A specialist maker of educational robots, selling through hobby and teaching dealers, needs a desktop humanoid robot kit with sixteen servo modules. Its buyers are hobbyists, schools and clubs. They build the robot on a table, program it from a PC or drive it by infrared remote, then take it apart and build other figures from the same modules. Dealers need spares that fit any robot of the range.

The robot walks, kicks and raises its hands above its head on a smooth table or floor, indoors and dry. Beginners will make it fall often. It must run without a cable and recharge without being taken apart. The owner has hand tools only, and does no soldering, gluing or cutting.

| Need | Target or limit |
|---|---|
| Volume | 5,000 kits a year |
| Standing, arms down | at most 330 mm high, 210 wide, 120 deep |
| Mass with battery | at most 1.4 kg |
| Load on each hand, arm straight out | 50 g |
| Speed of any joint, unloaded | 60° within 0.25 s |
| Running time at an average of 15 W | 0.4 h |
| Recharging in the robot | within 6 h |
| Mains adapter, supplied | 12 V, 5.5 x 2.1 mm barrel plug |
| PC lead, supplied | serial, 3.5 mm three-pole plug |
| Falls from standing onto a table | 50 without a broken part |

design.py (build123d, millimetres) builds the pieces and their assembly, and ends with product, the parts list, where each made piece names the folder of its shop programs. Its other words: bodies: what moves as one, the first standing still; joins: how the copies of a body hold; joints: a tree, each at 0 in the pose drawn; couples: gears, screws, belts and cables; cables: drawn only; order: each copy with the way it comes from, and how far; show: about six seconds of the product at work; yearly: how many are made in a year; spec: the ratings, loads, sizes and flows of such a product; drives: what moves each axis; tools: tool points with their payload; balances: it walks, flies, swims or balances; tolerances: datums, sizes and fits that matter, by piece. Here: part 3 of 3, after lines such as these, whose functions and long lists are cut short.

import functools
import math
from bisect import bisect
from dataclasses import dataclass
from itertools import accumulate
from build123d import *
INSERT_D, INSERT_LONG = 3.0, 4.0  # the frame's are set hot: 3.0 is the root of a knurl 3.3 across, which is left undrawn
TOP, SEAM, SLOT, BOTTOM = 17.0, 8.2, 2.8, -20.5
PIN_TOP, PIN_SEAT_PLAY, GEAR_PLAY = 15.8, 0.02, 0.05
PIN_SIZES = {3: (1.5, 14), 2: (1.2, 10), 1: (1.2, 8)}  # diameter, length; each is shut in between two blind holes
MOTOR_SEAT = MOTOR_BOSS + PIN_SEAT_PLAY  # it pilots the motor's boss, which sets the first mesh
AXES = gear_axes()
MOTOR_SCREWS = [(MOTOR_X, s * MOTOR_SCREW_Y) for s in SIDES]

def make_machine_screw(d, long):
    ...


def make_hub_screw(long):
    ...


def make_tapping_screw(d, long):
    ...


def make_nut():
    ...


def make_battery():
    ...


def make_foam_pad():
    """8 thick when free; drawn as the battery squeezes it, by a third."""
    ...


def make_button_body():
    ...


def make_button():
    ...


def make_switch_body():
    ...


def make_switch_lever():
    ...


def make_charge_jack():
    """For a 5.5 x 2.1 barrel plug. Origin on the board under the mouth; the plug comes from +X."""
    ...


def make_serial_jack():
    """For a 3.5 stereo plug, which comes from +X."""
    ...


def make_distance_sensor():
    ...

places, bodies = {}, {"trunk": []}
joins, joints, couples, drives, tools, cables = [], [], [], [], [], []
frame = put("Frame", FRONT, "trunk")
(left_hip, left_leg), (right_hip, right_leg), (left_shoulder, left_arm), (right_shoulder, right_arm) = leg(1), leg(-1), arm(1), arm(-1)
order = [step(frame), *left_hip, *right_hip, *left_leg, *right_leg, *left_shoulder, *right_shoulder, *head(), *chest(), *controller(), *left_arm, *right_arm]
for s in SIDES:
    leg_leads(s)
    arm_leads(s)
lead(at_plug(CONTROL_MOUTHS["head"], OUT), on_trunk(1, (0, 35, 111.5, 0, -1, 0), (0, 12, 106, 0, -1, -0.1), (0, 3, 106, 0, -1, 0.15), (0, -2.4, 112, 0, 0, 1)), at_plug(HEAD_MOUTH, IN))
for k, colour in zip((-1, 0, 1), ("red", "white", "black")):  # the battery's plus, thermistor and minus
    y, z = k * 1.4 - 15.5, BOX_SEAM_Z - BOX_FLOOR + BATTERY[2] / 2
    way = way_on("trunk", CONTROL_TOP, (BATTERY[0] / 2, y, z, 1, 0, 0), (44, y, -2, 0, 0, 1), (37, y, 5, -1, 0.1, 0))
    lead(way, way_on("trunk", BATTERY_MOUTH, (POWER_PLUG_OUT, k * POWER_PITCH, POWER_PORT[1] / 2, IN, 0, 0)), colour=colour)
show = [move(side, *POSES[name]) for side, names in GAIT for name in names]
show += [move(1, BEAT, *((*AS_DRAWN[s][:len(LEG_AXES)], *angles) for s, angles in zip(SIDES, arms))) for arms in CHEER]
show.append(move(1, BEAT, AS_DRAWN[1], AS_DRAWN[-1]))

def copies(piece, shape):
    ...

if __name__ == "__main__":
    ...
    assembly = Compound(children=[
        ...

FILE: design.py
        *copies("Deck screw", make_tapping_screw(1.6, 6)),  # Deck screw
        *copies("Cross screw", make_machine_screw(2, 12)),  # Cross screw
        *copies("Socket screw", make_machine_screw(2, 16)),  # Socket screw
        *copies("Hub screw", make_hub_screw(12)),  # Hub screw
        *copies("Shoulder screw", make_hub_screw(25)),  # Shoulder screw
        *copies("Controller screw", make_machine_screw(2, 25)),  # Controller screw
        *copies("Mounting bolt", make_machine_screw(2, 40)),  # Mounting bolt
        *copies("Shin bolt", make_machine_screw(2, 45)),  # Shin bolt
        *copies("Nut", make_nut()),  # Nut
        *copies("Cover screw", make_tapping_screw(2.2, 6.5)),  # Cover screw
        *copies("Long cover screw", make_tapping_screw(2.2, 9.5)),  # Long cover screw
        *copies("Battery", make_battery()),  # Battery
        *copies("Foam pad", make_foam_pad()),  # Foam pad
        *copies("Charging jack", make_charge_jack()),  # Charging jack
        *copies("Serial jack", make_serial_jack()),  # Serial jack
        *copies("Power switch body", make_switch_body()),  # Power switch body
        *copies("Power switch", make_switch_lever()),  # Power switch
        *copies("Button body", make_button_body()),  # Button body
        *copies("Button", make_button()),  # Button
        *copies("Distance sensor", make_distance_sensor()),  # Distance sensor
    ])

BLACK = "#17171a plastic"
MOTOR_NAME = "brushed DC motor 15.5 x 18, 8.4 V, 12700 rpm, 6.8 mN m and 1.2 A at stall, D-cut shaft"
MOTOR_THREADS = [{"male": False, "d": 1.6, "pitch": 0.35, "from": [0, y, 0], "to": [0, y, -2.5]} for _, y in MOTOR_SCREWS]
POT_NAME = "rotary position potentiometer 10k, 11 x 12 x 2.1, hollow D rotor, 333 degrees, no stop"
SWITCH_NAME = "slide switch SPDT 12.7 x 6.9, 4 mm travel, lever 8.5, 30 V 6 A"
BUTTON_NAME = "tactile switch 6 x 6 x 13, surface mount, 3.4 N, 12 V 0.05 A"
MESH_SEATS = [([*AXES[0], SEAM - 0.4], MOTOR_SEAT), *(([*AXES[stage], PIN_TOP - long + 1], d + PIN_SEAT_PLAY) for stage, (d, long) in PIN_SIZES.items())]
SHAFT_THREAD = [{"male": False, "d": 2, "pitch": 0.4, "from": [0, 0, 0], "to": [0, 0, -INSERT_LONG]}]


def gear_pin(stage):
    d, long = PIN_SIZES[stage]
    return {"bought": f"hardened and ground steel pin, {d:g} across, {long:g} long", "material": "steel", "finish": "steel"}


def pan_bolt(long, kind="long pan-head"):
    thread = {"male": True, "d": 2, "pitch": 0.4, "from": [0, 0, 0], "to": [0, 0, -long]}
    return {"bought": f"{kind} machine screw, 2 mm thread, {long} long, cross recess", "material": "cold-heading steel C10C", "finish": "zinc steel", "threads": [thread]}


product = {
    "name": "Desktop humanoid kit robot with sixteen servo modules",
    "yearly": 5000,
    "pieces": {
        "Middle housing": {"folder": "middle_housing", "material": "PA6-GF30", "finish": BLACK},
        "Lower case": {"folder": "lower_case", "material": "PA6-GF30", "finish": BLACK},
        "Upper case": {"folder": "upper_case", "material": "PA6-GF30", "finish": BLACK},
        "Output shaft": {"folder": "output_shaft", "material": "case-hardening steel 16MnCr5", "finish": "blackened steel"},
        "Third gear": {"folder": "third_gear", "material": "case-hardening steel 16MnCr5", "finish": "steel"},
        "Second gear": {"folder": "second_gear", "material": "case-hardening steel 16MnCr5", "finish": "steel"},
        "First gear": {"folder": "first_gear", "material": "case-hardening steel 16MnCr5", "finish": "steel"},
        "Strong first gear": {"folder": "strong_first_gear", "material": "case-hardening steel 16MnCr5", "finish": "steel"},
        "Pinion": {"folder": "pinion", "material": "brass C360", "finish": "brass"},
        "Strong pinion": {"folder": "strong_pinion", "material": "brass C360", "finish": "brass"},
        "Lower bush": {"folder": "lower_bush", "material": "sintered bronze", "finish": "bronze"},
        "Upper bush": {"folder": "upper_bush", "material": "sintered bronze", "finish": "bronze"},
        "Module board": {"folder": "module_board", "material": "FR4", "finish": "green"},
        "Cross joint": {"folder": "cross_joint", "material": "PA6-GF30", "finish": BLACK},
        "Shoulder joint": {"folder": "shoulder_joint", "material": "PA6-GF30", "finish": BLACK},
        "Plate joint": {"folder": "plate_joint", "material": "PA6-GF30", "finish": BLACK},
        "Hand": {"folder": "hand", "material": "ABS", "finish": BLACK},
        "Left shin shell": {"folder": "left_shin_shell", "material": "ABS", "finish": BLACK},
        "Right shin shell": {"folder": "right_shin_shell", "material": "ABS", "finish": BLACK},
        "Left cheek": {"folder": "left_cheek", "material": "ABS", "finish": BLACK},
        "Right cheek": {"folder": "right_cheek", "material": "ABS", "finish": BLACK},
        "Left sole": {"folder": "left_sole", "material": "ABS", "finish": BLACK},
        "Right sole": {"folder": "right_sole", "material": "ABS", "finish": BLACK},
        "Frame": {"folder": "frame", "material": "ABS", "finish": BLACK},
        "Chest cover": {"folder": "chest_cover", "material": "ABS", "finish": BLACK},
        "Head shell": {"folder": "head_shell", "material": "ABS", "finish": BLACK},
        "Visor": {"folder": "visor", "material": "PC", "finish": "#08080c gloss plastic"},
        "Head board": {"folder": "head_board", "material": "FR4", "finish": "green"},
        "Controller box": {"folder": "controller_box", "material": "ABS", "finish": BLACK},
        "Controller lid": {"folder": "controller_lid", "material": "ABS", "finish": BLACK},
        "Controller board": {"folder": "controller_board", "material": "FR4", "finish": "green"},
        "Motor": {"bought": MOTOR_NAME, "material": "steel", "finish": "zinc steel", "grams": 10, "threads": MOTOR_THREADS},
        "Motor rotor": {"bought": MOTOR_NAME, "material": "steel", "finish": "steel", "grams": 5},
        "Potentiometer": {"bought": POT_NAME, "material": "PBT-GF30", "finish": "black plastic", "grams": 0.3},
        "Potentiometer rotor": {"bought": POT_NAME, "material": "acetal (POM)", "finish": "white plastic", "grams": 0.06},
        "Bus socket": {"bought": "wire-to-board socket, 4-way, 2 mm pitch, side entry, SMD, high-current contacts, 6.5 A a pin", "material": "PA6", "finish": "white plastic", "grams": 0.3},
        "Bus plug": {"bought": "keyed crimp plug, 4-way, 2 mm pitch, high-current contacts, 6.5 A a pin", "material": "PA6", "finish": "white plastic", "grams": 0.3},
        "Sensor socket": {"bought": "wire-to-board socket, 4-way, 2 mm pitch, side entry, SMD, second keying, 2 A a pin", "material": "PA6", "finish": "black plastic", "grams": 0.3},
        "Sensor plug": {"bought": "keyed crimp plug, 4-way, 2 mm pitch, second keying, 2 A a pin", "material": "PA6", "finish": "black plastic", "grams": 0.3},
        "Battery socket": {"bought": "wire-to-board socket, 3-way, 3.96 mm pitch, side entry, through-hole, keyed, 10 A a pin", "material": "PA6", "finish": "white plastic", "grams": 1.0},
        "Battery plug": {"bought": "keyed crimp plug, 3-way, 3.96 mm pitch, 10 A a pin", "material": "PA6", "finish": "white plastic", "grams": 0.9},
        "Third gear pin": gear_pin(3),
        "Second gear pin": gear_pin(2),
        "First gear pin": gear_pin(1),
        "Thread insert": {"bought": "INSERT M2x4", "finish": "brass"},
        "Shaft insert": {"bought": "knurled brass press-in thread bush, 2 mm thread, 3.1 across, 4 long", "material": "brass C360", "finish": "brass", "threads": SHAFT_THREAD},
        "Motor screw": {"bought": "ISO7045 M1.6x3"},
        "Front case screw": {"bought": "TAPPING 1.6x16"},
        "Rear case screw": {"bought": "TAPPING 1.6x12"},
        "Deck screw": {"bought": "TAPPING 1.6x6"},
        "Cross screw": {"bought": "ISO7045 M2x12"},
        "Socket screw": {"bought": "ISO7045 M2x16"},
        "Hub screw": pan_bolt(12, "small pan-head"),
        "Shoulder screw": pan_bolt(25, "small pan-head"),
        "Controller screw": pan_bolt(25),
        "Mounting bolt": pan_bolt(40),
        "Shin bolt": pan_bolt(45),
        "Nut": {"bought": "ISO4032 M2"},
        "Cover screw": {"bought": "TAPPING 2.2x6.5"},
        "Long cover screw": {"bought": "TAPPING 2.2x9.5"},
        "Battery": {"bought": "NiMH battery pack 8.4 V 800 mAh, seven high-rate AAA cells, 0.25 ohm, with thermistor, three leads and a keyed plug", "material": "steel", "finish": "green plastic", "grams": 92},
        "Foam pad": {"bought": "self-adhesive foam pad 30 x 14 x 8", "material": "foam", "finish": "dark grey", "grams": 0.3},
        "Charging jack": {"bought": "power jack for a 5.5 x 2.1 plug, right-angle, through-hole, 24 V 2.5 A", "material": "PBT-GF30", "finish": "black plastic", "grams": 1.6},
        "Serial jack": {"bought": "3.5 mm three-pole jack, surface mount, 30 V 0.5 A", "material": "PA6-GF30", "finish": "black plastic", "grams": 0.4},
        "Power switch body": {"bought": SWITCH_NAME, "material": "steel", "finish": "zinc steel", "grams": 1.2},
        "Power switch": {"bought": SWITCH_NAME, "material": "acetal (POM)", "finish": "black plastic", "grams": 0.15},
        "Button body": {"bought": BUTTON_NAME, "material": "PA6", "finish": "black plastic", "grams": 0.25},
        "Button": {"bought": BUTTON_NAME, "material": "acetal (POM)", "finish": "grey plastic", "grams": 0.15},
        "Distance sensor": {"bought": "infrared distance sensor, 10 to 50 cm, analogue output, 5 V 30 mA", "material": "PC", "finish": "black plastic", "grams": 2.5},
    },
    "tolerances": {"Middle housing": {"features": [{"at": at, "d": d, "position": 0.11} for at, d in MESH_SEATS]}},  # the seats of motor and gear pins set the meshes
    "bodies": bodies,
    "joins": joins,
    # The ranges are the controller's, and end short of where the links meet. The ankle's two go together: the foot has its whole roll
    # from 0 to 20 degrees of pitch, 15 of roll from -11 to 36, and its whole pitch only when level. At 60 of hip roll the hip pitch ends at -16
    "joints": joints,
    "couples": couples,
    "drives": drives,  # rated: 40 % of stall, for the short spells of a walk
    "tools": tools,
    "balances": True,
    # Rails:
    #   8.4 V from the battery, through a resettable fuse (3 A hold, 6 A trip) and the power switch, which is the only hard stop: 1 to 2 A walking, 5 A in peaks.
    #   5 V, 0.06 A from the controller's low-drop regulator: processor, lamps, microphone, serial driver and the head's sensors.
    #     Diodes feed it and its own 220 uF from the 8.4 V rail or the adapter, so the motors cannot pull it down.
    #   5 V, 0.007 A from the regulator in each module: its processor and potentiometer.
    #   12 V at the charging jack, through a 0.5 A fuse of its own: it runs the controller, and a 0.22 A current source to the battery,
    #     which the processor turns on, and off by the pack's voltage, its thermistor or five hours.
    # Each motor is soldered to its module's board and driven by the 4 A transistor bridge there; it stalls at 1.2 A, and a shunt lets the processor cut it on overload.
    # Each potentiometer is soldered to the same board and read by its processor. There are no brakes. The firmware is not part of this design.
    # Each limb has one chain of four-core leads (8.4 V, ground, transmit, receive). Plugs, cores and boards bear a stalled leg's 6 A, at which the fuse trips:
    #   controller, hip roll, hip pitch, knee, ankle roll, ankle pitch; controller, shoulder pitch, shoulder roll, elbow.
    # The head's lead (5 V, ground, remote receiver, distance) has its own key and goes to two inputs of the controller.
    # The battery's three leads (plus, thermistor, minus) end in a keyed 10 A plug on the controller's board.
    "cables": cables,
    "order": order,
    "show": show,
    "spec": {"grams": 1250, "volts": 8.4, "watts": 15, "run_hours": 0.4},
}
